Our customers are refitting family bathrooms that two people use at the same time.
We need a double bathroom vanity, standing on the floor against a wall, to sell as one piece of furniture.

1. Volume is 300 a year. The maker is a joinery shop with saws and a CNC router. Stone, china and metal pieces come from outside, and the volume won't carry dedicated dies.
2. It must fit a space 1,550 mm wide and 580 mm deep from the wall, handles included. The worktop stands 850 to 900 mm high.
3. Each user gets a basin at least 380 x 290 mm inside and a three-hole faucet: 35 mm holes, the outer two 203 mm apart. Spilled water must wipe straight into the basins.
4. Each user gets at least 15 litres of closed storage that takes 30 kg, can be reached without kneeling and doesn't slam.
5. Towels and baskets need open storage with one clear front, at least 1,200 mm wide and 250 mm high, that carries 300 N.
6. A mop needs 110 mm of clear height below.
7. Existing plumbing stays. Behind each basin a 38 mm waste leaves the wall 406 to 559 mm above the floor. Two stop valves, 203 mm apart, sit 508 to 660 mm above the floor.
8. The worktop takes 1,000 N anywhere along its front edge with the storage open and full, without tipping or damage.
9. Floors are up to 8 mm out of level. Wall studs are on 406 mm centres, and where they fall relative to the wastes is unknown.
10. Two fitters install it. No single lift may exceed 60 kg.
11. It lives in damp air and gets splashed daily. The look is traditional painted furniture, with fine relief on the front and ends and one natural texture. No fixings show from the front.

---

**What the basins leave for storage**

The worktop is at 870 mm. A basin under it reaches 195 mm below the stone, so its outlet is 657 mm above the floor. The storage has to work round that bowl and its pipes.

Doors with a shelf would be simple, but the user has to kneel and reach past the trap. Drawers answer the brief better. A drawer beside the bowl is possible, but the china is 442 mm wide in a 635 mm box, which leaves two pockets under 100 mm wide. I therefore put a fixed front before each bowl and a working drawer below it. All four faces are 673 x 146 mm, with 2 mm gaps.

The drawer box tops out at 615 mm, 42 mm under the outlet. Inside it measures 635 x 376 x 83 mm. A notch 95 mm wide and 248 mm long, open to the rear, lets the drawer move forward away from the tailpiece. With its walls the notch takes 119 x 248 x 83 mm, so 19.8 − 2.4 = 17.4 litres remain.

**One clear shelf front, and who carries the stone**

A front centre post would carry the top easily, but it would cut the shelf opening into two of 677 mm. The brief wants 1,200 mm clear. I leave the post out at the front and keep one at the rear. The opening is then 1,404 x 290 mm, and the front frame has to span 1,404 mm.

Two 50 x 41 mm rails tied together would sag about 10 mm under 1,000 N at mid-span (1000 x 1404³ / (48 x 10,000 x 574,000)). The stone would end up carrying the load. There is free height behind the fixed fronts, so I stand a 22 x 125 mm plywood apron there, from post to post, glued up under the top rail. Together they have about 11 x 10⁶ mm⁴, and the sag falls to 1000 x 1404³ / (48 x 9,000 x 11 x 10⁶) ≈ 0.6 mm. The centre stile is lapped so that the apron passes behind it in one piece. The stile also hangs the lower rail from the apron. Full drawers, pulled out, add about 550 N there and bring the sag to 0.9 mm.

**A frame that lives in damp air**

Posts, rails and feet are mahogany, which machines cleanly and moves little. Panels are plywood. Plywood barely changes size, so the panels can be glued into their grooves and stiffen the frame against racking. Solid panels would have to float and would add nothing.

Posts are 50 mm square. Rails join them with two 10 x 40 mm dowels an end, staggered 13 mm in height, so that dowels from two directions pass in a post with 3 mm of wood between them. The 12 mm panels get a tongue routed to 10 mm, which removes the variation in sheet thickness from the fit.

Six tapered feet hold the frame 127 mm up. The posts run into five of them as 25 mm round tenons, and a 25 mm dowel holds the front centre one.

**Letting old plumbing through**

The waste may come out above, below or level with the case floor. A hole in the back would suit one height only. Instead, one opening 360 mm wide runs up the back to 753 mm, the rear case rail stops on either side of it, and the floor has a 130 mm slot open to the rear. Any height in the brief passes. Between drawer and wall there are 128 mm for valves and hoses.

**Top and basins**

Basins set under the stone let water wipe straight in. A 32 mm solid marble slab would weigh 57 kg, or 68 kg with both basins, which is over the lifting limit. I use 18 mm marble built up to 32 mm along the edges and across the centre: 15.1 x 10⁶ mm³ x 2.68 g/cm³ = 40 kg, and 51 kg with the basins. The built-up strips rest on the top rails.

Each basin hangs on silicone and four clips of 3 mm stainless steel, laser cut and bent. A clip rocks on its heel, so it grips flanges of 10 to 15 mm, because fired china varies. The front top rail is relieved 15 mm deep in front of each basin, which leaves 17 mm free under the flange.

**Relief, texture and hidden fixings**

Reeded strips between plain beads cover the rails at three levels on the front and ends, mitred at the corners. Reeding is a repeated cut with one roundover cutter, so it needs no special tooling. Raised borders frame the fronts and end panels.

The natural texture is a woven cane shelf surface. Cane alone would stretch under baskets, so it lies on a 12 mm plywood board over two bearers, its edges held by bamboo splines.

The pulls are investment-cast brass, nickel plated, and screwed from behind. At 1,200 a year a small mould for the wax patterns is enough, and a die for casting metal isn't justified.

**Bought parts**

- Undermount soft-close slides, 400 mm long, 380 mm stroke, rated 40 kg a pair. They need 13 mm under the drawer bottom and fix the box width.
- M8 glides with insert nuts. Their 4 mm bases are nearly hidden under the soles.
- Marble, basins, cane, dowels and screws.

**Holding it to an unknown wall**

Without its stone, the base tips when both full drawers are out: 68 kg x 0.19 m = 12.9 kg·m against 45 kg x 0.25 m = 11.3 kg·m. It has to be screwed to the wall. The rear top rail reaches the wall and has two rows of 16 holes at 25.4 mm. Each row covers one stud pitch, so a stud's centre line is never more than 12.7 mm from a hole.

**Order of assembly**

1. Screw the slide bearers to their rails while there is room for the driver.
2. Build the front, partition and rear frames, sliding panels into glued grooves. Join them, then close the ends.
3. Add corner blocks, feet, glides and bands. Spray the paint.
4. Glue in the shelf board, lay the cane on it and drive the splines. Fit fronts, slides and drawers.
5. On site, level the base and screw it to two studs. Clip the basins under the slab and lower it onto silicone.

**Check against the brief**

1. Volume and trade: met. Wood is sawn and routed, and the only dedicated tool is the small wax mould for the pulls.
2. Space: met, 1,530 x 576 mm and 870 mm high. The pulls stay 2 mm behind the stone's front edge.
3. Basins and faucets: met, 424 x 320 mm openings, 35 mm holes and 203.2 mm between outer holes.
4. Closed storage: 17.4 litres, met. Slides: 30 kg plus about 4 kg of drawer against 40 kg, met, and they close softly. The drawer's floor is 532 mm up, so nobody has to kneel. All but the last 31 mm of the interior comes out past the front. Sag of the 6 mm bottom is to be tested.
5. Open storage: size met at the front, 1,404 x 290 mm; behind it the traps intrude (see 7). For 300 N on one bearer, 300 x 421 / 4 over 5,150 mm³ gives 6 MPa against more than 50 MPa for mahogany even when wet, met.
6. Mop height: met, 127 mm.
7. Plumbing: met for the heights given. A trap's bend hangs about 100 mm below its waste, so at almost any height given it reaches into the open shelf space, in view and in the way of tall baskets. With the waste at 406 mm only about 138 mm stays free over the shelf there, against 250 mm. This is open: a trap that hangs behind the drawer, close to the wall, has to be worked out, and the buyer asked whether what it still takes from the shelf is acceptable. The notch is the tight spot: a 60 mm trap nut has 17.5 mm a side, so to keep 6 mm free it must stay within about 11 mm of the drain's line.
8. Top load: missed at the glides. 1,000 N over one corner is 102 kg before any weight of the vanity, and each glide is rated 100 kg. With the full drawers out about 1,900 N arrives there, so an M8 glide for 200 kg or more is needed. The stone in front of a basin is estimated at 3.5 to 4.5 MPa, against 6.9 MPa or more for building marble; to be tested. With the stone on, the overturning moment is 18 kg·m against 23 kg·m, too little margin to do without the wall screws.
9. Floor and studs: met. The glides lift 10 mm with full thread in the nut. A wall screw sits at most 12.7 mm off a stud's centre line, inside the 19 mm half-width of a 38 mm stud.
10. Lifts: the top with basins is 51 kg, met. The base is estimated at 53.5 kg; to be weighed.
11. Look and fixings: met, every screw is driven from behind, inside or below. Paint life in damp air is to be tested. Against splashes, a plywood glue for humid rooms (EN 314-2 class 2) and a sealer for the cane and bamboo still have to be specified.

design.py (build123d, millimetres) builds the pieces and their assembly, and ends with product, the parts list, where each made piece names the folder of its shop programs. Part 1 of 2:

FILE: design.py
"""Double console vanity: a painted, reeded base with two drawers, two false fronts and a cane shelf, under a marble top."""
import math
from collections import namedtuple

from build123d import *


# Frame
WIDTH, DEPTH, HEIGHT = 1504, 545, 838  # over the posts
POST, EASE, RAIL_H, FOOT_H, BAY_H = 50, 1.5, 41, 127, 298
LONG, SHORT = WIDTH - 2 * POST, DEPTH - 2 * POST  # between the posts
BAY_W = (LONG - POST) / 2
BAY_X, POST_X, POST_Y, FACE_Y = (BAY_W + POST) / 2, (WIDTH - POST) / 2, (DEPTH - POST) / 2, -DEPTH / 2
SHELF_Z, BAY_Z = FOOT_H + RAIL_H, HEIGHT - RAIL_H - BAY_H
LEVELS = {"shelf": SHELF_Z - RAIL_H / 2, "case": BAY_Z - RAIL_H / 2, "top": HEIGHT - RAIL_H / 2}
BAY_MID, OPEN_H = BAY_Z + BAY_H / 2, BAY_Z - RAIL_H - SHELF_Z
FOOT_W, SOLE, NECK, NECK_H, SHOULDER_H, SHOULDER_R = 62, 30, 48, 8, 5, 4
LEVELLER_M, LEVELLER_PITCH, LEVELLER_STUD, LEVELLER_AF, LEVELLER_H = 8, 1.25, 30, 19, 4
NUT_D, NUT_L, NUT_LEAD, NUT_PILOT, NUT_FLANGE, NUT_RISE, NUT_DRIVE = 13, 20, 4, 11.5, 16, 1.2, 5  # M8 x 20 insert nut
SOLE_Z = LEVELLER_H + NUT_RISE  # the levellers keep the end grain off the floor

# Joints
PLAY, ROOM, GROOVE = 0.2, 1, 5  # play across a groove; room in the length of what lies between two joints
DOWEL_D, DOWEL_L, GLUE_ROOM = 10, 40, 1
TENON_D, TENON_L, TENON_FIT, TENON_CHAMFER, FOOT_DOWEL_L = 25, 45, 0.1, 1.5, 75  # into the feet
DOWEL_SPREAD, DOWEL_STAGGER = 12, 6.5  # staggered, so that two rails' dowels pass each other in a post
UPRIGHT_DOWELS = [(-11, -13), (11, -13)]
SCREW_D, CLEAR_D, PILOT_D, PILOT_DEEP = 4, 4.5, 2.8, 22
SMALL_D, SMALL_CLEAR_D, SMALL_PILOT_D, SMALL_PILOT_DEEP = 3, 3.4, 2.1, 20
WALL_GAP = (FOOT_W - POST) / 2  # the rear feet keep the posts off the wall
STUDS, WALL_SCREW_D, WALL_CLEAR_D = 406.4, 5, 5.5  # wall studs on 16 in centres
WALL_HOLES = 16  # in each bay, over one stud pitch

# Panels
PANEL_T, PANEL_SET = 12, 6
PANEL_TONGUE, LEAD_IN = 10, 1  # routed to size, whatever the sheet's thickness
PANEL_Y, PARTITION_Y = PANEL_SET + (PANEL_TONGUE - POST) / 2, (PANEL_TONGUE - PANEL_T) / 2  # the tongue, from the middle of a post or rail
FLOOR_T, FLOOR_Z = 6, -10  # from the middle of the case rails
THIN_GROOVE = 6.5  # takes the thickest 6 mm plywood of EN 315
WINDOW, PIPE_SLOT, WINDOW_R = (360, 254), (130, 320), 25  # one way through back and floor for a waste at 16 to 22 in and its stop valves
STUB_L = (BAY_W - WINDOW[0]) / 2
APRON_T, APRON_H, APRON_DOWEL_Z, APRON_DOWEL_X, ACCESS_D = 22, 125, 44, (90, 650), 16
RELIEF_L, RELIEF_W, RELIEF_DEEP = 420, 20, 15  # in the front top rail, for each basin's flange and clips
BLOCK, BLOCK_FLAT, BLOCK_ARM, BLOCK_T, BLOCK_SCREW, BLOCK_R = 90, 30, 20, 22, 75, 10

# Reeded bands and borders
REED_PITCH, REED_W, REED_R, REED_BASE = 10, 7, 3, 3
BEAD_H, BEAD_T, BEAD_R = 5, 7, 2
REED_H, REED_T = RAIL_H - 2 * BEAD_H, REED_BASE + REED_R
GAP, BORDER_W, BORDER_T, BORDER_EASE = 2, 11, 5, 0.8
LIPPING, FRONT_PANEL_T, FRONT_PILOT_DEEP = 7, 18, 14
FRONT_W, FRONT_H, FRONT_T = BAY_W - 2 * GAP, (BAY_H - 3 * GAP) / 2, FRONT_PANEL_T + BORDER_T
DRAWER_Z, FALSE_Z = BAY_Z + GAP + FRONT_H / 2, BAY_Z + BAY_H - GAP - FRONT_H / 2
FALSE_SCREWS = [(x, z) for x in (-290, 290) for z in (-22, 22)]  # about the pull
APRON_Y, APRON_Z = FRONT_T + (APRON_T - POST) / 2, BAY_Z + BAY_H - APRON_H / 2

# Shelf
CANE_T, CANE_PITCH, STRAND_W, STRAND_T, SELVEDGE, SPLINE_W = 2.5, 12.7, 7, 1, 1, 4
BOARD_T, LEDGE, CANE_TUCK, SHELF_BEARER_W = 12, 12, 6, 44
LEDGE_H, SHELF_BEARER_L, SHELF_BEARER_X = RAIL_H - BOARD_T - CANE_T, SHORT - 2 * LEDGE, LONG / 6
BOARD_L, BOARD_W = LONG - ROOM, SHORT - ROOM
CANE_L, CANE_W = LONG - 2 * SPLINE_W, SHORT - 2 * SPLINE_W

# Drawers, to the sizes of a 400 mm undermount slide: 21 from bearer to the inside of the box, 13 of recess
WALL, BOTTOM_T, HOUSING, BOX_L, INSIDE_H = 12, 6, 6, 400, 83
SLIDE_ROOM, RECESS, BOX_LIFT, STROKE = 21, 13, 14, 380
NOTCH_W, NOTCH_L, NOTCH_R = 95, 248, 8
INSIDE_W, BOX_H, TONGUE = BAY_W - 2 * SLIDE_ROOM, RECESS + BOTTOM_T + INSIDE_H, HOUSING - ROOM / 2
BACK_W = (INSIDE_W - NOTCH_W) / 2 - WALL
BOX_Y, BOX_Z = FACE_Y + FRONT_T, BAY_Z + BOX_LIFT
BOX_SCREWS = [(x, z) for x in (-240, 240) for z in (-22, 22)]  # about the pull
BOTTOM_SCREWS = [(s * (INSIDE_W - BACK_W) / 2, BOX_L - WALL / 2) for s in (-1, 1)] + [(0, BOX_L - NOTCH_L - WALL / 2)]
SLIDE_BEARER = (18, SHORT - ROOM, 50)
BEARER_SCREWS, SLIDE_SCREWS, SLIDE_SCREW_Z, SLIDE_PILOT_D = (-110, 110), (-175, -30, 128), 33, 2.5
SLIDE_Y, SLIDE_L, SLIDE_T = BOX_Y + WALL, BOX_L - WALL, 2
RUNNER_W, RUNNER_EASE, RUNNER_TOP = 22, 2, BOX_LIFT + RECESS
RUNNER_X = SLIDE_ROOM + (ROOM + RUNNER_W) / 2  # the runners guide the box by its sides
HOOK_D, HOOK_DEEP, HOOK_X, HOOK_Z = 6, 10, 7, 11  # the slide makers' hook bore, from the side's inner face and the bottom's underside
HOOK_W, PIN_L, PIN_POINT, PIN_TIP = 8, 9, 5, 2
CATCH_T, CATCH_Y, CATCH_SCREWS, CATCH_Z = 3, 24, (62, 84), 20.5

# Pull
PULL, PULL_R, PULL_T, PULL_OUT, PULL_EDGE = 36, 5, 7, 28, 1.5
FLUTE_R, FLUTE_DEEP, FLUTE_PITCH, ROSE, ROSE_T = 6, 1.3, 9.5, 21, 3
STEM_D, PULL_THREAD, PULL_PITCH, PULL_TAPPED, PULL_DRILLED = 14, 4, 0.7, 13, 17
PULL_WASHER = (12, 4.3, 1)  # ISO 7093 M4

# Top
TOP_L, TOP_W, TOP_EDGE, SLAB_T, TOP_EASE = 1530, 576, 32, 18, 2
TOP_RIM = 50
OVAL_A, OVAL_B, BASIN_Y = 212, 160, -48
TAP_D, TAP_SPREAD, TAP_Y = 35, 203.2, 186  # 8 in widespread faucet
SLAB_Z = HEIGHT + TOP_EDGE - SLAB_T
CHINA, FLANGE_W, FLANGE_T = 9, 25, 12
BOWL = [(0, 1), (50, 0.95), (100, 0.81), (135, 0.58), (155, 0.15)]  # depth, share of the oval
OUTLET_D, OUTLET_DEEP, BOSS_D, OVERFLOW_D, OVERFLOW_DEEP = 44.5, 195, 76, 16, 45  # 1.75 in outlet
CLIP_T, CLIP_W, CLIP_R, CLIP_GRIP, CLIP_HEEL, CLIP_CORNER = 3, 25, 4, 10, 38, 3
CLIP_SCREW, CLIP_SLOT, INSERT_D, INSERT_L, WASHER_T = 12, (14, 6.6), 9, 10, 1.6

SIDES = (-1, 1)
UP = (Align.CENTER, Align.CENTER, Align.MIN)
DOWN = (Align.CENTER, Align.CENTER, Align.MAX)
Groove = namedtuple("Groove", "start end normal width depth")  # its centre line on the face; the ends are round


def facing(origin, normal):
    """The plane of a face at a point; on an upright face its y points up."""
    return Plane(origin, Vector(0, 0, 1).cross(Vector(normal)) if not normal[2] else (1, 0, 0), normal)


def rout(grooves):
    for g in grooves:
        a, b = Vector(g.start), Vector(g.end)
        with BuildSketch(Plane((a + b) / 2, b - a, g.normal)) as slot:
            SlotCenterToCenter((b - a).length, g.width)
        extrude(slot.sketch, -g.depth, mode=Mode.SUBTRACT)


def bore(places, d, depth=None):
    with Locations(*places):
        Hole(d / 2, depth)


def countersink(places, d=SCREW_D, clear=CLEAR_D):
    with Locations(*places):
        CounterSinkHole(clear / 2, d, counter_sink_angle=90)


def bore_dowels(places):
    bore(places, DOWEL_D, DOWEL_L / 2 + GLUE_ROOM)


def socket_dowels(origin, normal):
    """Dowel places on a face that a rail ends against."""
    return [facing(origin, normal).location * Pos(s * DOWEL_SPREAD, s * DOWEL_STAGGER) for s in SIDES]


def end_dowels(length, end):
    return [Location(facing((end * length / 2, s * end * DOWEL_SPREAD, -s * DOWEL_STAGGER), (end, 0, 0))) for s in SIDES]


def upright_dowels(z):
    return [Pos(x, y, z) for x, y in UPRIGHT_DOWELS]


def bearer_dowels(x, y):
    return [Location(facing((x + s * DOWEL_SPREAD, y, (LEDGE_H - RAIL_H) / 2), (0, 1, 0))) for s in SIDES]


def apron_end_dowels(x, y, z, normal):
    return [Location(facing((x, y, z + s * APRON_DOWEL_Z), normal)) for s in SIDES]


def apron_top_dowels(y, z):
    return [Pos(s * x, y, z) for s in SIDES for x in APRON_DOWEL_X]


# Uprights: drawn at their height over the floor. A corner post's inner faces are +x and +y.
def upright_groove(nx, ny, offset=PANEL_Y):
    x, y = nx * POST / 2 + abs(ny) * offset, ny * POST / 2 + abs(nx) * offset
    return Groove((x, y, BAY_Z), (x, y, BAY_Z + BAY_H), (nx, ny, 0), PANEL_TONGUE + PLAY, GROOVE)


GROOVES = {
    "left_front_post": [upright_groove(0, 1)],
    "right_front_post": [upright_groove(1, 0)],
    "rear_post": [upright_groove(1, 0), upright_groove(0, 1)],
}


def upright(foot, length):
    with BuildSketch(Plane.XY.offset(foot)) as section:
        RectangleRounded(POST, POST, EASE)
    extrude(section.sketch, length)


def tenon(shoulder, length):
    """The post runs on into its foot as a round tenon."""
    with Locations((0, 0, shoulder)):
        Cylinder((TENON_D - TENON_FIT) / 2, length, align=DOWN)
    chamfer(edges().group_by(Axis.Z)[0], TENON_CHAMFER)


def corner_post(grooves, dowels=()):
    with BuildPart() as post:
        upright(FOOT_H, HEIGHT - FOOT_H)
        tenon(FOOT_H, TENON_L)
        rout(grooves)
        bore_dowels([*dowels, *(p for z in LEVELS.values() for x, y in ((1, 0), (0, 1)) for p in socket_dowels((x * POST / 2, y * POST / 2, z), (x, y, 0)))])
    return post.part


def make_left_front_post():
    return corner_post(GROOVES["left_front_post"], apron_end_dowels(POST / 2, APRON_Y, APRON_Z, (1, 0, 0)))


def make_right_front_post():
    return corner_post(GROOVES["right_front_post"], apron_end_dowels(APRON_Y, POST / 2, APRON_Z, (0, 1, 0)))


def make_rear_post():
    return corner_post(GROOVES["rear_post"])


def stile(grooves):
    with BuildPart() as part:
        upright(BAY_Z, BAY_H)
        rout(grooves)
        bore_dowels(upright_dowels(BAY_Z) + upright_dowels(BAY_Z + BAY_H))
    return part.part


APRON_LAP = Groove((-POST / 2, POST / 2, BAY_Z + BAY_H), (POST / 2, POST / 2, BAY_Z + BAY_H), (0, 1, 0), 2 * APRON_H, POST - FRONT_T)
GROOVES["front_stile"] = [upright_groove(0, 1, -PARTITION_Y), APRON_LAP]
GROOVES["rear_stile"] = [upright_groove(0, 1, PARTITION_Y), upright_groove(1, 0), upright_groove(-1, 0)]


def make_front_stile():
    return stile(GROOVES["front_stile"])


def make_rear_stile():
    return stile(GROOVES["rear_stile"])


def make_centre_post():
    with BuildPart() as post:
        upright(SHELF_Z, OPEN_H)
        tenon(SHELF_Z, RAIL_H + TENON_L)
        bore_dowels(upright_dowels(SHELF_Z + OPEN_H))
    return post.part


def make_foot():
    shoulder = FOOT_H - NECK_H
    with BuildPart() as foot:
        for z, size in ((SOLE_Z, SOLE), (shoulder - SHOULDER_H, FOOT_W)):
            with BuildSketch(Plane.XY.offset(z)):
                Rectangle(size, size)
        loft(ruled=True)
        extrude(foot.faces().sort_by(Axis.Z)[-1], SHOULDER_H, dir=(0, 0, 1))
        fillet(foot.edges().group_by(Axis.Z)[-1], SHOULDER_R)
        with Locations((0, 0, shoulder)):
            Box(NECK, NECK, NECK_H, align=UP)
        bore([Pos(0, 0, FOOT_H)], TENON_D, TENON_L + GLUE_ROOM)
        bore([Pos(0, 0, SOLE_Z)], NUT_PILOT, LEVELLER_STUD + ROOM)
    return foot.part


# Rails: along x, with the outer face toward -y.
BAYS, THROUGH = [(s * POST / 2, s * LONG / 2) for s in SIDES], [(-SHORT / 2, SHORT / 2)]
ARMS, STUB = [(s * POST / 2, s * (POST / 2 + STUB_L)) for s in SIDES], [(-STUB_L / 2, STUB_L / 2)]


def panel_grooves(spans, up, y=PANEL_Y):
    return [Groove((a, y, up * RAIL_H / 2), (b, y, up * RAIL_H / 2), (0, 0, up), PANEL_TONGUE + PLAY, GROOVE) for a, b in spans]


def floor_grooves(spans, side=1):
    return [Groove((a, side * POST / 2, FLOOR_Z), (b, side * POST / 2, FLOOR_Z), (0, side, 0), THIN_GROOVE, GROOVE) for a, b in spans]


def top_rebate(start, end, y, width, depth):
    return Groove((start, y, RAIL_H / 2), (end, y, RAIL_H / 2), (0, 0, 1), 2 * width, depth)


def ledge_rebate(length):
    return top_rebate(-length / 2, length / 2, POST / 2 + LEDGE, LEDGE, RAIL_H - LEDGE_H)


def ledge_notch(x):
    """Cuts an end rail's ledge back, to pass a long rail's."""
    return Groove((x, POST / 2 + LEDGE, -RAIL_H / 2), (x, POST / 2 + LEDGE, RAIL_H / 2), (0, 1, 0), 2 * LEDGE + ROOM, LEDGE)


GROOVES |= {
    "front_top_rail": [top_rebate(s * BAY_X - RELIEF_L / 2, s * BAY_X + RELIEF_L / 2, POST / 2, RELIEF_W, RELIEF_DEEP) for s in SIDES],
    "rear_top_rail": panel_grooves(BAYS, -1),
    "end_top_rail": panel_grooves(THROUGH, -1),
    "centre_top_rail": panel_grooves(THROUGH, -1, PARTITION_Y),
    "front_case_rail": floor_grooves(BAYS),
    "rear_case_rail": panel_grooves(ARMS, 1) + floor_grooves(ARMS),
    "stub_rail": panel_grooves(STUB, 1) + floor_grooves(STUB),
    "end_case_rail": panel_grooves(THROUGH, 1) + floor_grooves(THROUGH),
    "centre_case_rail": panel_grooves(THROUGH, 1, PARTITION_Y) + floor_grooves(THROUGH) + floor_grooves(THROUGH, -1),
    "shelf_rail": [ledge_rebate(LONG)],
    "end_shelf_rail": [ledge_rebate(SHORT), *(ledge_notch(s * SHORT / 2) for s in SIDES)],
}
CROSS_DOWELS = socket_dowels((0, POST / 2, 0), (0, 1, 0))


def block_pilots(length):
    return [facing((s * (length / 2 - BLOCK_SCREW), POST / 2, (RAIL_H - BLOCK_T) / 2), (0, 1, 0)) for s in SIDES]


def bearer_pilots(*sides):
    return [Pos(x, s * (POST - SLIDE_BEARER[0]) / 2, RAIL_H / 2) for x in BEARER_SCREWS for s in sides]


def rail(length, grooves=(), dowels=(), pilots=(), ledge=0, proud=0, ends=SIDES):
    with BuildPart() as part:
        with Locations((0, (ledge - proud) / 2, 0)):
            Box(length, POST + ledge + proud, RAIL_H)
        rout(grooves)
        bore_dowels([*(p for end in ends for p in end_dowels(length, end)), *dowels])
        if pilots:
            bore(pilots, PILOT_D, PILOT_DEEP)
    return part.part


def shelf_rail(socket):
    bearers = [p for s in SIDES for p in bearer_dowels(s * SHELF_BEARER_X, POST / 2 + LEDGE)]
    with BuildPart() as part:
        add(rail(LONG, GROOVES["shelf_rail"], bearers, ledge=LEDGE))
        bore([Pos(0, 0, -RAIL_H / 2)], TENON_D, socket)
    return part.part


def make_front_top_rail():
    dowels = CROSS_DOWELS + upright_dowels(-RAIL_H / 2) + apron_top_dowels(APRON_Y, -RAIL_H / 2)
    return rail(LONG, GROOVES["front_top_rail"], dowels, block_pilots(LONG))


def make_rear_top_rail():
    """Reaches the wall. Wherever the vanity stands, one hole of each row meets a stud: the installer's two 5 x 100 screws keep it from tipping."""
    pitch = STUDS / WALL_HOLES
    first = round((BAY_X - STUDS / 2) / pitch)
    with BuildPart() as part:
        add(rail(LONG, GROOVES["rear_top_rail"], CROSS_DOWELS + upright_dowels(-RAIL_H / 2), block_pilots(LONG), proud=WALL_GAP))
        countersink([facing((s * (first + k) * pitch, POST / 2, 0), (0, 1, 0)) for s in SIDES for k in range(WALL_HOLES)], WALL_SCREW_D, WALL_CLEAR_D)
    return part.part


def make_front_case_rail():
    return rail(LONG, GROOVES["front_case_rail"], CROSS_DOWELS + upright_dowels(RAIL_H / 2))


def make_rear_case_rail():
    """Lies on the centre post, and stops at the two windows, where the pipes leave the wall."""
    return rail(POST + 2 * STUB_L, GROOVES["rear_case_rail"], CROSS_DOWELS + upright_dowels(RAIL_H / 2) + upright_dowels(-RAIL_H / 2), ends=())


def make_stub_rail():
    """Carries back and floor between a window and the corner post. Bored at both ends, it serves either side."""
    return rail(STUB_L, GROOVES["stub_rail"])


def make_front_shelf_rail():
    return shelf_rail(FOOT_DOWEL_L - TENON_L + GLUE_ROOM)


def make_rear_shelf_rail():
    return shelf_rail(RAIL_H)


def make_end_top_rail():
    return rail(SHORT, GROOVES["end_top_rail"], pilots=block_pilots(SHORT))


def make_end_case_rail():
    return rail(SHORT, GROOVES["end_case_rail"], pilots=bearer_pilots(1))


def make_end_shelf_rail():
    return rail(SHORT, GROOVES["end_shelf_rail"], ledge=LEDGE)


def make_centre_top_rail():
    return rail(SHORT, GROOVES["centre_top_rail"])


def make_centre_case_rail():
    return rail(SHORT, GROOVES["centre_case_rail"], pilots=bearer_pilots(-1, 1))


def make_shelf_bearer():
    with BuildPart() as bearer:
        with Locations((0, 0, (LEDGE_H - RAIL_H) / 2)):
            Box(SHELF_BEARER_W, SHELF_BEARER_L, LEDGE_H)
        bore_dowels([p for s in SIDES for p in bearer_dowels(0, s * SHELF_BEARER_L / 2)])
    return bearer.part


def make_slide_bearer():
    with BuildPart() as bearer:
        Box(*SLIDE_BEARER, align=UP)
        countersink([Pos(0, y, SLIDE_BEARER[2]) for y in BEARER_SCREWS])
        bore([facing((0, y, SLIDE_SCREW_Z), (1, 0, 0)) for y in SLIDE_SCREWS], SLIDE_PILOT_D)
    return bearer.part


def behind_apron(places):
    return [Location(facing((s * BAY_X + x, APRON_T / 2, FALSE_Z - APRON_Z + z), (0, 1, 0))) for s in SIDES for x, z in places]


def apron_dowels(end):
    return apron_end_dowels(end * LONG / 2, 0, 0, (end, 0, 0))


def make_apron():
    """Stands on edge under the front top rail from post to post, so that the frame and not the stone bears the load. It carries the false fronts."""
    with BuildPart() as apron:
        Box(LONG, APRON_T, APRON_H)
        bore_dowels(apron_dowels(-1) + apron_dowels(1) + apron_top_dowels(0, APRON_H / 2))
        countersink(behind_apron(FALSE_SCREWS))
        bore(behind_apron([(0, 0)]), ACCESS_D)  # for the pulls' screws
    return apron.part


BLOCK_SCREWS = [Location(facing((BLOCK_SCREW, BLOCK_ARM, -BLOCK_T / 2), (0, 1, 0))), Location(facing((BLOCK_ARM, BLOCK_SCREW, -BLOCK_T / 2), (1, 0, 0)))]


def make_corner_block():
    knee = BLOCK - BLOCK_FLAT
    with BuildPart() as block:
        with BuildSketch() as outline:
            Polygon((0, 0), (BLOCK, 0), (BLOCK, BLOCK_ARM), (knee, BLOCK_ARM), (BLOCK_ARM, knee), (BLOCK_ARM, BLOCK), (0, BLOCK), align=None)
            fillet([v for v in outline.vertices() if knee in (round(v.X), round(v.Y))], BLOCK_R)
        extrude(amount=-BLOCK_T)
        countersink(BLOCK_SCREWS)
    return block.part


# Panels: flat, about the middle of what enters the grooves.
def rim_rebates(length, width, rebate, depth, z=0):
    corners = [(-length / 2, -width / 2, z), (length / 2, -width / 2, z), (length / 2, width / 2, z), (-length / 2, width / 2, z)]
    return [Groove(corners[k - 1], corners[k], (0, 0, 1), 2 * rebate, depth) for k in range(4)]


def tongue_rebates(width, height):
    return rim_rebates(width + 2 * GROOVE - ROOM, height + 2 * GROOVE - ROOM, GROOVE, PANEL_T - PANEL_TONGUE, PANEL_T - PANEL_TONGUE / 2)


GROOVES |= {"cross_panel": tongue_rebates(SHORT, BAY_H), "back_panel": tongue_rebates(BAY_W, BAY_H)}

def panel(width, height, thickness, groove, window=None, rebates=()):
    """Fills an opening and enters its grooves; the corners are cut off to pass the joints. A window is open toward -y."""
    with BuildPart() as part:
        with BuildSketch(Plane.XY.offset(-groove / 2)) as outline:
            Rectangle(width + 2 * GROOVE - ROOM, height + 2 * GROOVE - ROOM)
            chamfer(outline.vertices(), 2 * GROOVE - ROOM / 2)
            if window:
                with Locations((0, -height / 2)):
                    RectangleRounded(window[0], 2 * window[1], WINDOW_R, mode=Mode.SUBTRACT)
        extrude(amount=thickness)
        if rebates:
            rout(rebates)
            rim = part.edges().filter_by(Plane.XY).group_by(Axis.Z)[1]
            chamfer([e for axis in (Axis.X, Axis.Y) for k in (0, -1) for e in rim.group_by(axis)[k]], LEAD_IN)
    return part.part


def make_cross_panel():
    return panel(SHORT, BAY_H, PANEL_T, PANEL_TONGUE, rebates=GROOVES["cross_panel"])


def make_back_panel():
    return panel(BAY_W, BAY_H, PANEL_T, PANEL_TONGUE, WINDOW, GROOVES["back_panel"])


def make_floor_panel():
    return panel(BAY_W, SHORT, FLOOR_T, THIN_GROOVE, PIPE_SLOT)


# Shelf
GROOVES["shelf_board"] = rim_rebates(BOARD_L, BOARD_W, SPLINE_W + SELVEDGE - ROOM / 2, CANE_TUCK)


def make_shelf_board():
    with BuildPart() as board:
        Box(BOARD_L, BOARD_W, BOARD_T, align=DOWN)
        rout(GROOVES["shelf_board"])
    return board.part


def make_cane():
    """Half-inch webbing; its edges turn down beside the splines."""
    # The weave is two layers of strands on a closed ground
    ground, layer = CANE_T - 2 * STRAND_T, (CANE_L - 2 * SELVEDGE, CANE_W - 2 * SELVEDGE)
    with BuildPart() as cane:
        with Locations((0, 0, CANE_T)):
            Box(CANE_L, CANE_W, CANE_T + CANE_TUCK, align=DOWN)
        Box(*layer, CANE_TUCK, align=DOWN, mode=Mode.SUBTRACT)
        with Locations((0, 0, ground)):
            Box(*layer, CANE_T, align=UP, mode=Mode.SUBTRACT)
        for k, (plane, across, along) in enumerate(((Plane.YZ, *layer[::-1]), (Plane.XZ, *layer))):
            with BuildSketch(plane):
                with Locations((0, ground + k * STRAND_T)), GridLocations(CANE_PITCH, 0, int(across / CANE_PITCH), 1):
                    Polygon((-STRAND_W / 2, 0.05), (STRAND_W / 2, 0.05), (0, STRAND_T - 0.05), align=None)
            extrude(amount=along / 2, both=True)
    return cane.part


def spline(length):
    with BuildPart() as part:
        Box(length, SPLINE_W, CANE_TUCK + CANE_T, align=DOWN)
    return part.part


def make_long_spline():
    return spline(BOARD_L)


def make_short_spline():
    return spline(CANE_W - ROOM)


# Mouldings: along x, the back on y = 0 and the face toward -y.
def bead_section():
    with BuildSketch() as section:
        Rectangle(BEAD_T, BEAD_H, align=(Align.MAX, Align.CENTER))
        fillet(section.vertices().group_by(Axis.X)[0], BEAD_R)
    return section.sketch


def mitre(x, end, across):
    """Cuts a moulding off at 45 degrees through x; it grows longer toward the side across."""
    split(bisect_by=Plane((x, 0, 0), z_dir=Vector(end, 0, 0) - Vector(across)), keep=Keep.BOTTOM)


def band_ends(length, both):
    mitre(-length / 2, -1, (0, -1, 0))
    mitre(length / 2, 1, (0, -1 if both else 0, 0))


def bead(length, both):
    with BuildPart() as part:
        extrude(Plane.YZ * bead_section(), length, both=True)
        band_ends(length, both)
    return part.part


def reed_centres(length):
    """The first reed stands on the corner, and the mitre halves it."""
    return [k * REED_PITCH - length / 2 - REED_BASE for k in range(round((length + 2 * REED_BASE) / REED_PITCH) + 1)]


def reeding(length, both):
    with BuildPart() as reed:
        Box(REED_W, REED_T, REED_H, align=(Align.CENTER, Align.MAX, Align.CENTER))
        fillet(reed.edges().filter_by(Axis.Z).group_by(Axis.Y)[0], REED_R)
    with BuildPart() as part:
        Box(length + 2 * REED_PITCH, REED_BASE, REED_H, align=(Align.CENTER, Align.MAX, Align.CENTER))
        with Locations(*[(x, 0) for x in reed_centres(length)]):
            add(reed.part)
        band_ends(length, both)
    return part.part


def make_front_bead():
    return bead(WIDTH, True)


def make_end_bead():
    return bead(DEPTH, False)


def make_front_reeding():
    return reeding(WIDTH, True)


def make_end_reeding():
    return reeding(DEPTH, False)


def border_section(lipping):
    """A flat border on a panel's face. On a front it also lips the panel's edge."""
    with BuildSketch() as section:
        Rectangle(BORDER_T, BORDER_W, align=Align.MAX)
        chamfer(section.vertices().group_by(Axis.X)[0], BORDER_EASE)
        if lipping:
            Rectangle(FRONT_PANEL_T, LIPPING, align=(Align.MIN, Align.MAX))
    return section.sketch


def border(length, lipping):
    with BuildPart() as part:
        extrude(Plane.YZ * border_section(lipping), length, both=True)
        for end in SIDES:
            mitre(end * length / 2, end, (0, 0, 1))
    return part.part


def make_long_lipping():
    return border(FRONT_W, True)


def make_short_lipping():
    return border(FRONT_H, True)


def make_long_border():
    return border(SHORT - 2 * GAP, False)


def make_short_border():
    return border(BAY_H - 2 * GAP, False)


# Fronts and drawer boxes: walls stand along x.
def front_panel(screws):
    with BuildPart() as part:
        Box(FRONT_W - 2 * LIPPING, FRONT_PANEL_T, FRONT_H - 2 * LIPPING, align=(Align.CENTER, Align.MIN, Align.CENTER))
        bore([Plane.XZ], CLEAR_D)
        bore([facing((x, FRONT_PANEL_T, z), (0, 1, 0)) for x, z in screws], PILOT_D, FRONT_PILOT_DEEP)
    return part.part


def make_drawer_front():
    return front_panel(BOX_SCREWS)


def make_false_front():
    return front_panel(FALSE_SCREWS)


def housing(x, height):
    """Takes a tongue, on the inner face (+y) of a wall that ends at x."""
    x -= math.copysign(WALL - HOUSING / 2, x)
    return Groove((x, WALL, 0), (x, WALL, height), (0, 1, 0), HOUSING + PLAY, HOUSING)


def tongue(x, height, inner=False):
    """The rebate that leaves a tongue beyond the shoulder x."""
    x, y = x + math.copysign(TONGUE, x), WALL * inner
    return Groove((x, y, 0), (x, y, height), (0, 1 if inner else -1, 0), 2 * TONGUE, WALL - HOUSING)


def bottom_groove(length):
    z = RECESS + THIN_GROOVE / 2
    return Groove((-length / 2, WALL, z), (length / 2, WALL, z), (0, 1, 0), THIN_GROOVE, HOUSING)


GROOVES |= {
    "box_side": [bottom_groove(BOX_L), *(housing(s * BOX_L / 2, BOX_H) for s in SIDES)],
    "box_front": [bottom_groove(INSIDE_W + 2 * TONGUE), *(tongue(s * INSIDE_W / 2, BOX_H) for s in SIDES)],
    "box_back": [tongue(s * BACK_W / 2, INSIDE_H) for s in SIDES],
    "notch_side": [housing(NOTCH_L / 2, INSIDE_H), tongue(-NOTCH_L / 2, INSIDE_H, True)],
    "notch_end": [housing(s * (NOTCH_W / 2 + WALL), INSIDE_H) for s in SIDES],
}
PULL_IN_BOX = DRAWER_Z - BOX_Z


def wall(start, end, height, grooves):
    with Locations((start, 0, 0)):
        Box(end - start, WALL, height, align=Align.MIN)
    rout(grooves)


def make_box_side():
    with BuildPart() as side:
        wall(-BOX_L / 2, BOX_L / 2, BOX_H, GROOVES["box_side"])
    return side.part


def make_box_front():
    with BuildPart() as front:
        wall(-INSIDE_W / 2 - TONGUE, INSIDE_W / 2 + TONGUE, BOX_H, GROOVES["box_front"])
        bore([facing((0, WALL, PULL_IN_BOX), (0, 1, 0))], CLEAR_D)
        countersink([facing((x, WALL, PULL_IN_BOX + z), (0, 1, 0)) for x, z in BOX_SCREWS])
        bore([facing((s * (BAY_W / 2 - x), WALL, CATCH_Z - BOX_LIFT), (0, 1, 0)) for x in CATCH_SCREWS for s in SIDES], SMALL_PILOT_D, WALL - 2)
    return front.part


def box_back(side):
    with BuildPart() as back:
        wall(-BACK_W / 2 - TONGUE, BACK_W / 2 + TONGUE, INSIDE_H, GROOVES["box_back"])
        bore([facing((side * (HOOK_X - BACK_W / 2), 0, HOOK_Z - BOTTOM_T), (0, -1, 0))], HOOK_D, HOOK_DEEP)  # for the runner's pin
        bore([Pos(0, WALL / 2, 0)], SMALL_PILOT_D, SMALL_PILOT_DEEP)
    return back.part


def make_left_box_back():
    return box_back(-1)


def make_right_box_back():
    return box_back(1)


def make_notch_side():
    with BuildPart() as side:
        wall(-NOTCH_L / 2 - TONGUE, NOTCH_L / 2, INSIDE_H, GROOVES["notch_side"])
    return side.part


def make_notch_end():
    with BuildPart() as end:
        wall(-NOTCH_W / 2 - WALL, NOTCH_W / 2 + WALL, INSIDE_H, GROOVES["notch_end"])
        bore([Pos(0, WALL / 2, 0)], SMALL_PILOT_D, SMALL_PILOT_DEEP)
    return end.part


def make_box_bottom():
    with BuildPart() as bottom:
        with BuildSketch():
            with Locations((0, BOX_L)):
                Rectangle(INSIDE_W + 2 * TONGUE, BOX_L - WALL + TONGUE, align=(Align.CENTER, Align.MAX))
                RectangleRounded(NOTCH_W, 2 * NOTCH_L, NOTCH_R, mode=Mode.SUBTRACT)
        extrude(amount=BOTTOM_T)
        countersink([facing((x, y, 0), (0, 0, -1)) for x, y in BOTTOM_SCREWS], SMALL_D, SMALL_CLEAR_D)
    return bottom.part


def make_pull():
    """Stands on its rose, along z; the flutes run along y."""
    with BuildPart() as pull:
        with BuildSketch(Plane.XY.offset(PULL_OUT - PULL_T)):
            RectangleRounded(PULL, PULL, PULL_R)
        extrude(amount=PULL_T)
        fillet(pull.edges().filter_by(Plane.XY), PULL_EDGE)
        with Locations(*[(k * FLUTE_PITCH, 0, PULL_OUT + FLUTE_R - FLUTE_DEEP) for k in (-1, 0, 1)]):
            Cylinder(FLUTE_R, 2 * PULL, rotation=(90, 0, 0), mode=Mode.SUBTRACT)
        with BuildSketch():
            RectangleRounded(ROSE, ROSE, PULL_EDGE)
        extrude(amount=ROSE_T)
        Cylinder(STEM_D / 2, PULL_OUT - PULL_T, align=UP)
        fillet([e for e in pull.edges().filter_by(GeomType.CIRCLE) if abs(e.radius - STEM_D / 2) < 0.01 and e.is_closed], PULL_EDGE)
        bore([Pos()], PULL_THREAD, PULL_TAPPED)  # M4
        bore([Pos()], PULL_THREAD - PULL_PITCH, PULL_DRILLED)
    return pull.part


# Undermount soft-close slide, bought. Origin: on the bearer's face and the case rail, behind the box's front wall.
# Its rails are sheet steel on caged rollers, with end stops, a spring and a damper; they are drawn as plain bars
def handed(part, side):
    return part if side < 0 else mirror(part, Plane.YZ)


def channel(outside, inside, mouth, start, end):
    """A rail's section, open below: each of outside and inside is (width, bottom, top)."""
    with BuildSketch(Plane.XZ.offset(-start)) as section:
        for (width, low, high), mode in ((outside, Mode.ADD), (inside, Mode.SUBTRACT), ((mouth, 0, inside[2]), Mode.SUBTRACT)):
            with Locations((RUNNER_X, low)):
                Rectangle(width, high - low, align=(Align.CENTER, Align.MIN), mode=mode)
    extrude(section.sketch, start - end)


SLIDE_SCREW_PLACES = [(SLIDE_T, y - SLIDE_Y, SLIDE_SCREW_Z) for y in SLIDE_SCREWS]


def make_cabinet_rail(side):
    """Its front end stands on the front case rail, which takes the weight of the open drawer."""
    with BuildPart() as part:
        with BuildSketch(Plane.XZ.offset(-SLIDE_T)):
            for x, z, width, height in ((0, 0, SLIDE_T, 42), (0, 0, RUNNER_X + 1, SLIDE_T), (RUNNER_X - 1, 0, 2, 14), (RUNNER_X - 5, 12, 10, 5)):
                with Locations((x, z)):
                    Rectangle(width, height, align=Align.MIN)
        extrude(amount=-SLIDE_L - SLIDE_T)
        with Locations((RUNNER_X - 8, SLIDE_L + SLIDE_T, 0)):
            Box(16, SLIDE_T, 24, align=Align.MIN)  # the closed stop
        with Locations(*[facing(p, (1, 0, 0)) for p in SLIDE_SCREW_PLACES]):
            CounterSinkHole(1.9, 3.5, SLIDE_T + 1, 90)
    return handed(part.part, side)


def make_middle_rail(side):
    with BuildPart() as part:
        channel((16, 9, 21), (10.2, 11.9, 17.1), 2.4, SLIDE_T, SLIDE_L + SLIDE_T)
    return handed(part.part, side)


def make_runner(side):
    with BuildPart() as part:
        channel((RUNNER_W, 6, RUNNER_TOP), (16.2, 8.9, 21.1), 8, 0, SLIDE_L + SLIDE_T)
        chamfer(part.edges().filter_by(Axis.Y).group_by(Axis.Z)[-1].sort_by(Axis.X)[0], RUNNER_EASE)  # leads the box's side down
        with Locations((SLIDE_ROOM + HOOK_X, SLIDE_L + SLIDE_T / 2, RUNNER_TOP)):
            Box(HOOK_W, SLIDE_T, HOOK_Z + HOOK_D, align=UP)  # the rear hook
        with Locations(facing((SLIDE_ROOM + HOOK_X, SLIDE_L, RUNNER_TOP + HOOK_Z), (0, -1, 0))):
            Cylinder((HOOK_D - PLAY) / 2, PIN_L - PIN_POINT, align=UP)
            with Locations((0, 0, PIN_L - PIN_POINT)):
                Cone((HOOK_D - PLAY) / 2, PIN_TIP / 2, PIN_POINT, align=UP)  # the point finds the bore
        with Locations((RUNNER_X + RUNNER_W / 2, CATCH_Y - 0.1, CATCH_Z)):
            Box(3, 8, 9, align=(Align.CENTER, Align.MIN, Align.CENTER), mode=Mode.SUBTRACT)  # the locking clip's window
    return handed(part.part, side)


CATCH_SCREW_PLACES = [Location(facing((x, CATCH_T, 0), (0, 1, 0))) for x in CATCH_SCREWS]


def make_locking_clip():
    """A springy arm with a barb that drops into the runner's window, and a tail to squeeze."""
    # Its side and height adjusters, which set the gaps round the front, are left undrawn
    x = RUNNER_X + RUNNER_W / 2 + 0.1
    with BuildPart() as clip:
        with BuildSketch():
            Polygon((x, 0), (CATCH_SCREWS[1] + 8, 0), (CATCH_SCREWS[1] + 8, CATCH_T), (x + 2, CATCH_T), (x + 2, CATCH_Y + 7), (x + 10, CATCH_Y + 30),
                    (x + 8, CATCH_Y + 30), (x, CATCH_Y + 7), (x - 0.8, CATCH_Y + 1), (x - 0.8, CATCH_Y), (x, CATCH_Y), align=None)
        extrude(amount=4, both=True)
        countersink(CATCH_SCREW_PLACES, SMALL_D, SMALL_CLEAR_D)
    return clip.part


# Top and basins. Origins: on the slab's underside.
def clip_places():
    """Four round each basin's flange; x points outward."""
    a, b = OVAL_A + FLANGE_W, OVAL_B + FLANGE_W
    return [Pos(side * BAY_X + s * a / math.sqrt(2), BASIN_Y + t * b / math.sqrt(2)) * Rot(0, 0, math.degrees(math.atan2(t * a, s * b)))
            for side in SIDES for s in SIDES for t in SIDES]


def make_marble_top():
    middle = (DEPTH - TOP_W) / 2 + WALL_GAP
    with BuildPart() as top:
        with Locations((0, middle, SLAB_T)):
            Box(TOP_L, TOP_W, TOP_EDGE, align=DOWN)
        with Locations(*[(s * (TOP_L - TOP_RIM) / 4, middle, 0) for s in SIDES]):
            Box((TOP_L - 3 * TOP_RIM) / 2, TOP_W - 2 * TOP_RIM, TOP_EDGE, align=DOWN, mode=Mode.SUBTRACT)  # the edge is built up
        with BuildSketch():
            with Locations(*[(s * BAY_X, BASIN_Y) for s in SIDES]):
                Ellipse(OVAL_A, OVAL_B)
        extrude(amount=SLAB_T, mode=Mode.SUBTRACT)
        fillet(top.edges().group_by(Axis.Z)[-1] + top.edges().filter_by(Axis.Z).group_by(SortBy.LENGTH)[-1], TOP_EASE)
        bore([Pos(s * BAY_X + k * TAP_SPREAD / 2, TAP_Y) for s in SIDES for k in (-1, 0, 1)], TAP_D)
        bore([p * Pos(CLIP_SCREW, 0) for p in clip_places()], INSERT_D + 0.1, INSERT_L + 1)
    return top.part


def bowl(skin):
    with BuildPart() as part:
        for depth, share in BOWL:
            with BuildSketch(Plane.XY.offset(-depth - skin * (1 - share))):
                Ellipse(OVAL_A * share + skin, OVAL_B * share + skin)
        loft()
    return part.part


def overflow(width, top):
    """The duct down the back of the bowl, from the overflow hole to the outlet."""
    y = OVAL_B + CHINA
    with BuildPart() as part:
        with BuildSketch(Plane.YZ):
            with BuildLine():
                FilletPolyline((y, -top), (y, -OVERFLOW_DEEP - 20), (0.7 * y, 8 - BOWL[-1][0]), (0, 14 - OUTLET_DEEP), radius=40)
            trace(line_width=width / 2)
        extrude(amount=width / 2, both=True)
    return part.part


def make_basin():
    with BuildPart() as basin:
        add(bowl(CHINA))
        with BuildSketch():
            Ellipse(OVAL_A + FLANGE_W, OVAL_B + FLANGE_W)
        extrude(amount=-FLANGE_T)
        with Locations((0, 0, -OUTLET_DEEP)):
            Cylinder(BOSS_D / 2, OUTLET_DEEP - BOWL[-2][0], align=UP)
        add(overflow(52, FLANGE_T / 2))
        add(overflow(22, OVERFLOW_DEEP - OVERFLOW_D), mode=Mode.SUBTRACT)
        add(bowl(0), mode=Mode.SUBTRACT)
        bore([Pos()], OUTLET_D)
        bore([facing((0, OVAL_B - 6, -OVERFLOW_DEEP), (0, 1, 0))], OVERFLOW_D, 14)
    return basin.part


def make_basin_clip():
    """A lever: it rocks on its heel, and the screw draws its toe up against a flange of 10 to 15. Origin: on the slab, at the flange's edge."""
    inner, outer = (CLIP_HEEL, -FLANGE_T), (CLIP_HEEL + CLIP_T, -FLANGE_T - CLIP_T)
    with BuildPart() as clip:
        with BuildSketch(Plane.XZ) as side:
            Polygon((-CLIP_GRIP, outer[1]), outer, (outer[0], 0), (inner[0], 0), inner, (-CLIP_GRIP, inner[1]), align=None)
            for corner, radius in ((inner, CLIP_R), (outer, CLIP_R + CLIP_T)):
                fillet(side.vertices().sort_by_distance(corner)[0], radius)
        extrude(amount=CLIP_W / 2, both=True)
        fillet(clip.edges().filter_by(Axis.Z).group_by(Axis.X)[0] + clip.edges().filter_by(Axis.X).group_by(Axis.Z)[-1], CLIP_CORNER)
        with BuildSketch(Plane.XY.offset(-FLANGE_T)):
            with Locations((CLIP_SCREW, 0)):
                SlotOverall(*CLIP_SLOT)
        extrude(amount=-CLIP_T, mode=Mode.SUBTRACT)
    return clip.part


# Standard parts
def make_dowel(d, length):  # drawn without its glue flutes
    with BuildPart() as dowel:
        Cylinder(d / 2, length)
        chamfer(dowel.edges().filter_by(GeomType.CIRCLE), 1.5)
    return dowel.part


def screw(d, outline):
    with BuildPart() as part:
        with BuildSketch(Plane.XZ):
            Polygon(*outline, align=None)
        revolve(axis=Axis.Z)
        with Locations((0, 0, outline[-1][1])):
            for turn in (0, 90):
                Box(d, d / 5, 0.8 * d, rotation=(0, 0, turn), mode=Mode.SUBTRACT)  # cross recess
    return part.part


def make_wood_screw(d, length):
    return screw(d, [(0, -length), (d / 2, 1.2 * d - length), (d / 2, -d / 2), (d, 0), (0, 0)])


def make_pan_screw(d, length):
    return screw(d, [(0, -length), (d / 2, -length), (d / 2, 0), (d, 0), (d, 0.33 * d), (0.6 * d, 0.77 * d), (0, 0.77 * d)])


def make_ring(outside, inside, height):
    with BuildPart() as ring:
        Cylinder(outside / 2, height, align=UP)
        Hole(inside / 2)
    return ring.part


def make_foot_insert():
    """Goes into the wood along -z; its flange bears on the sole."""
    with BuildPart() as insert:
        Cylinder(NUT_D / 2, NUT_L - NUT_RISE, align=DOWN)
        Cylinder(NUT_FLANGE / 2, NUT_RISE, align=UP)
        Hole(LEVELLER_M / 2)
        with BuildSketch(Plane.XY.offset(NUT_RISE)):  # the key's socket
            RegularPolygon(LEVELLER_M / 2 + 0.1, 6, major_radius=False)
        extrude(amount=-NUT_DRIVE, mode=Mode.SUBTRACT)
    return insert.part


def make_leveller():
    """Screwed right in. A flat spanner turns its base under the sole; for the first 10 mm it keeps the insert's whole thread."""
    with BuildPart() as leveller:
        with BuildSketch():
            RegularPolygon(LEVELLER_AF / 2, 6, major_radius=False)
        extrude(amount=LEVELLER_H)
        Cylinder(LEVELLER_M / 2, LEVELLER_H + LEVELLER_STUD, align=UP)
        chamfer(leveller.edges().group_by(Axis.Z)[-1] + leveller.edges().group_by(Axis.Z)[0], 0.6)
    return leveller.part


def turned(x, y, z, angle):
    return Pos(x, y, z) * Rot(0, 0, angle)


def framed(place, width, height, long):
    """The places of a border's two long or two short sides."""
    return [place * Rot(0, a, 0) * Pos(0, 0, (height if long else width) / 2) for a in ((0, 180) if long else (90, 270))]


def named(piece, *numbers):
    return [f"{piece}-{n}" for n in numbers]


def every(piece, count, first=1):
    return named(piece, *range(first, first + count))

def put(copies, way=(0, 0, 1), travel=80):
    return {"put": copies, "from": list(way), "travel": travel}


def led(copies, *path):
    return {"put": copies, "path": path}


if __name__ == "__main__":
    # Places. Of a pair, -1 is the left one.
    front = {level: Pos(0, -POST_Y, z) for level, z in LEVELS.items()}
    rear = {level: turned(0, POST_Y, z, 180) for level, z in LEVELS.items()}
    ends = {level: [turned(s * POST_X, 0, z, 90 * s) for s in SIDES] for level, z in LEVELS.items()}
    centre = {level: turned(0, 0, LEVELS[level], 90) for level in ("case", "top")}
    feet = [Pos(k * POST_X, s * POST_Y) for s in SIDES for k in (-1, 0, 1)]
    slide_bearers = [Pos(b * BAY_X + s * (BAY_W + SLIDE_BEARER[0]) / 2, 0, BAY_Z) for b in SIDES for s in SIDES]
    stubs = [turned(s * (LONG - STUB_L) / 2, POST_Y, LEVELS["case"], 180) for s in SIDES]
    apron = Pos(0, APRON_Y - POST_Y, APRON_Z)
    blocks = [turned(x * LONG / 2, y * SHORT / 2, HEIGHT, 90 * k) for k, (x, y) in enumerate([(-1, -1), (1, -1), (1, 1), (-1, 1)])]
    end_faces = [turned(s * (WIDTH / 2 - PANEL_SET), 0, BAY_MID, 90 * s) for s in SIDES]
    end_bands = lambda z: [turned(s * WIDTH / 2, 0, z, 90 * s) * Rot(0, 90 - 90 * s, 0) for s in SIDES]
    bead_heights = [z + s * (RAIL_H - BEAD_H) / 2 for z in LEVELS.values() for s in SIDES]
    fronts = [Pos(b * BAY_X, FACE_Y + BORDER_T, z) for z in (DRAWER_Z, FALSE_Z) for b in SIDES]
    boxes = [Pos(b * BAY_X, BOX_Y, BOX_Z) for b in SIDES]
    decks = [p * Pos(0, 0, RECESS + BOTTOM_T) for p in boxes]
    slides = {s: [Pos(b * BAY_X + s * BAY_W / 2, SLIDE_Y, BAY_Z) for b in SIDES] for s in SIDES}
    catches = [slides[s][k] * Pos(0, 0, CATCH_Z) * Rot(0, 90 + 90 * s, 0) for k in (0, 1) for s in SIDES]
    clips = [Pos(0, 0, SLAB_Z) * p for p in clip_places()]
    anchors = [p * Pos(CLIP_SCREW, 0) for p in clips]
    clip_washers = [p * Pos(0, 0, -FLANGE_T - CLIP_T - WASHER_T) for p in anchors]
    backward = Rot(-90, 0, 0)
    pull_washers = [f * Pos(0, FRONT_PANEL_T + wall_t, 0) * backward for f, wall_t in zip(fronts, (WALL, WALL, 0, 0))]

    # Dowelled joints: two copies, and the places of their dowels.
    front_posts, rear_posts = ["Left front post-1", "Right front post-1"], every("Rear post", 2)
    dowelled = []
    for level in LEVELS:
        for k, s in enumerate(SIDES):
            back, back_place, back_length = (f"Stub rail-{k + 1}", stubs[k], STUB_L) if level == "case" else (f"Rear {level} rail-1", rear[level], LONG)
            for rail_copy, post, place, length, end in (
                    (f"Front {level} rail-1", front_posts[k], front[level], LONG, s), (back, rear_posts[k], back_place, back_length, -s),
                    (f"End {level} rail-{k + 1}", front_posts[k], ends[level][k], SHORT, -s), (f"End {level} rail-{k + 1}", rear_posts[k], ends[level][k], SHORT, s)):
                dowelled.append((rail_copy, post, [place * p for p in end_dowels(length, end)]))
    for row, places in (("Front", front), ("Rear", rear)):
        for level, up in (("case", 1), ("top", -1)):
            dowelled.append((f"{row} {level} rail-1", f"Centre {level} rail-1", [places[level] * p for p in CROSS_DOWELS]))
            dowelled.append((f"{row} {level} rail-1", f"{row} stile-1", [places[level] * p for p in upright_dowels(up * RAIL_H / 2)]))
        for k, s in enumerate(SIDES):
            y = SHELF_BEARER_L / 2 * (1 if row == "Rear" else -1)
            dowelled.append((f"{row} shelf rail-1", f"Shelf bearer-{k + 1}", [Pos(0, 0, LEVELS["shelf"]) * p for p in bearer_dowels(s * SHELF_BEARER_X, y)]))
    dowelled.append(("Rear case rail-1", "Centre post-1", [rear["case"] * p for p in upright_dowels(-RAIL_H / 2)]))
    dowelled.append(("Front top rail-1", "Apron-1", [apron * p for p in apron_top_dowels(0, APRON_H / 2)]))
    dowelled += [("Apron-1", post, [apron * p for p in apron_dowels(s)]) for post, s in zip(front_posts, SIDES)]
    dowels = [(a, b, place) for a, b, places in dowelled for place in places]

    dowel, foot_dowel, foot, pull = make_dowel(DOWEL_D, DOWEL_L), make_dowel(TENON_D, FOOT_DOWEL_L), make_foot(), make_pull()
    cross_panel, marble_top = make_cross_panel(), make_marble_top()

    def at(places, part):
        return [place * part for place in places]

    assembly = Compound(children=[
        Pos(-POST_X, -POST_Y) * make_left_front_post(),  # Left front post-1
        turned(POST_X, -POST_Y, 0, 90) * make_right_front_post(),  # Right front post-1
        *at([turned(-POST_X, POST_Y, 0, 270), turned(POST_X, POST_Y, 0, 180)], make_rear_post()),  # Rear post
        Pos(0, -POST_Y) * make_front_stile(),  # Front stile-1
        turned(0, POST_Y, 0, 180) * make_rear_stile(),  # Rear stile-1
        turned(0, POST_Y, 0, 180) * make_centre_post(),  # Centre post-1
        front["top"] * make_front_top_rail(),  # Front top rail-1
        front["case"] * make_front_case_rail(),  # Front case rail-1
        front["shelf"] * make_front_shelf_rail(),  # Front shelf rail-1
        rear["top"] * make_rear_top_rail(),  # Rear top rail-1
        rear["case"] * make_rear_case_rail(),  # Rear case rail-1
        *at(stubs, make_stub_rail()),  # Stub rail
        rear["shelf"] * make_rear_shelf_rail(),  # Rear shelf rail-1
        *at(ends["top"], make_end_top_rail()),  # End top rail
        *at(ends["case"], make_end_case_rail()),  # End case rail
        *at(ends["shelf"], make_end_shelf_rail()),  # End shelf rail
        centre["top"] * make_centre_top_rail(),  # Centre top rail-1
        centre["case"] * make_centre_case_rail(),  # Centre case rail-1
        *at([Pos(s * SHELF_BEARER_X, 0, LEVELS["shelf"]) for s in SIDES], make_shelf_bearer()),  # Shelf bearer
        *at([place for _, _, place in dowels], dowel),  # Dowel
        *at(feet, foot),  # Foot
        feet[1] * Pos(0, 0, FOOT_H - TENON_L + FOOT_DOWEL_L / 2) * foot_dowel,  # Foot dowel-1
        *at([p * Pos(0, 0, SOLE_Z) * Rot(180, 0, 0) for p in feet], make_foot_insert()),  # Foot insert
        *at(feet, make_leveller()),  # Leveller
        *at([Location(facing((x, 0, BAY_MID), (-math.copysign(1, x), 0, 0))) for x in (PANEL_Y - POST_X, POST_X - PANEL_Y, -PARTITION_Y)], cross_panel),  # Cross panel
        *at([Location(facing((s * BAY_X, POST_Y - PANEL_Y, BAY_MID), (0, -1, 0))) for s in SIDES], make_back_panel()),  # Back panel
        *at([turned(s * BAY_X, 0, LEVELS["case"] + FLOOR_Z, 180) for s in SIDES], make_floor_panel()),  # Floor panel
        *at(blocks, make_corner_block()),  # Corner block
        *at([b * p for b in blocks for p in BLOCK_SCREWS], make_wood_screw(SCREW_D, 40)),  # Block screw
        *at(slide_bearers, make_slide_bearer()),  # Slide bearer
        *at([b * Pos(0, y, SLIDE_BEARER[2]) for b in slide_bearers for y in BEARER_SCREWS], make_wood_screw(SCREW_D, 70)),  # Bearer screw
        apron * make_apron(),  # Apron-1
        *at([Pos(0, FACE_Y, z) for z in LEVELS.values()], make_front_reeding()),  # Front reeding
        *at([p for z in LEVELS.values() for p in end_bands(z)], make_end_reeding()),  # End reeding
        *at([Pos(0, FACE_Y, z) for z in bead_heights], make_front_bead()),  # Front bead
        *at([p for z in bead_heights for p in end_bands(z)], make_end_bead()),  # End bead
        *at([p for e in end_faces for p in framed(e, SHORT - 2 * GAP, BAY_H - 2 * GAP, True)], make_long_border()),  # Long border
        *at([p for e in end_faces for p in framed(e, SHORT - 2 * GAP, BAY_H - 2 * GAP, False)], make_short_border()),  # Short border
        Pos(0, 0, SHELF_Z - CANE_T) * make_shelf_board(),  # Shelf board-1
        Pos(0, 0, SHELF_Z - CANE_T) * make_cane(),  # Cane-1
        *at([Pos(0, s * (CANE_W + SPLINE_W) / 2, SHELF_Z) for s in SIDES], make_long_spline()),  # Long spline
        *at([turned(s * (CANE_L + SPLINE_W) / 2, 0, SHELF_Z, 90) for s in SIDES], make_short_spline()),  # Short spline
        *at(fronts[:2], make_drawer_front()),  # Drawer front
        *at(fronts[2:], make_false_front()),  # False front
        *at([p for f in fronts for p in framed(f, FRONT_W, FRONT_H, True)], make_long_lipping()),  # Long lipping
        *at([p for f in fronts for p in framed(f, FRONT_W, FRONT_H, False)], make_short_lipping()),  # Short lipping
        *at([f * Rot(90, 0, 0) for f in fronts], pull),  # Pull
        *at(pull_washers, make_ring(*PULL_WASHER)),  # Pull washer
        *at([w * Pos(0, 0, PULL_WASHER[2]) for w in pull_washers[:2]], make_pan_screw(PULL_THREAD, 40)),  # Long pull screw
        *at([w * Pos(0, 0, PULL_WASHER[2]) for w in pull_washers[2:]], make_pan_screw(PULL_THREAD, 25)),  # Short pull screw
        *at([apron * p for p in behind_apron(FALSE_SCREWS)], make_wood_screw(SCREW_D, 35)),  # False front screw
        *at([f * Pos(x, FRONT_PANEL_T + WALL, z) * backward for f in fronts[:2] for x, z in BOX_SCREWS], make_wood_screw(SCREW_D, 25)),  # Drawer front screw
        *at(boxes, make_box_front()),  # Box front
        *at([b * turned(s * (INSIDE_W / 2 + WALL), BOX_L / 2, 0, 90 * s) for b in boxes for s in SIDES], make_box_side()),  # Box side
        *at([b * Pos(0, 0, RECESS) for b in boxes], make_box_bottom()),  # Box bottom
        *at([d * turned((BACK_W - INSIDE_W) / 2, BOX_L, 0, 180) for d in decks], make_left_box_back()),  # Left box back
        *at([d * turned((INSIDE_W - BACK_W) / 2, BOX_L, 0, 180) for d in decks], make_right_box_back()),  # Right box back
        *at([d * turned(s * NOTCH_W / 2, BOX_L - NOTCH_L / 2, INSIDE_H * (s > 0), 90) * Rot(90 + 90 * s, 0, 0) for d in decks for s in SIDES], make_notch_side()),  # Notch side
        *at([d * Pos(0, BOX_L - NOTCH_L - WALL, 0) for d in decks], make_notch_end()),  # Notch end

        *at([b * Pos(x, y, RECESS) * Rot(180, 0, 0) for b in boxes for x, y in BOTTOM_SCREWS], make_wood_screw(SMALL_D, 25)),  # Bottom screw
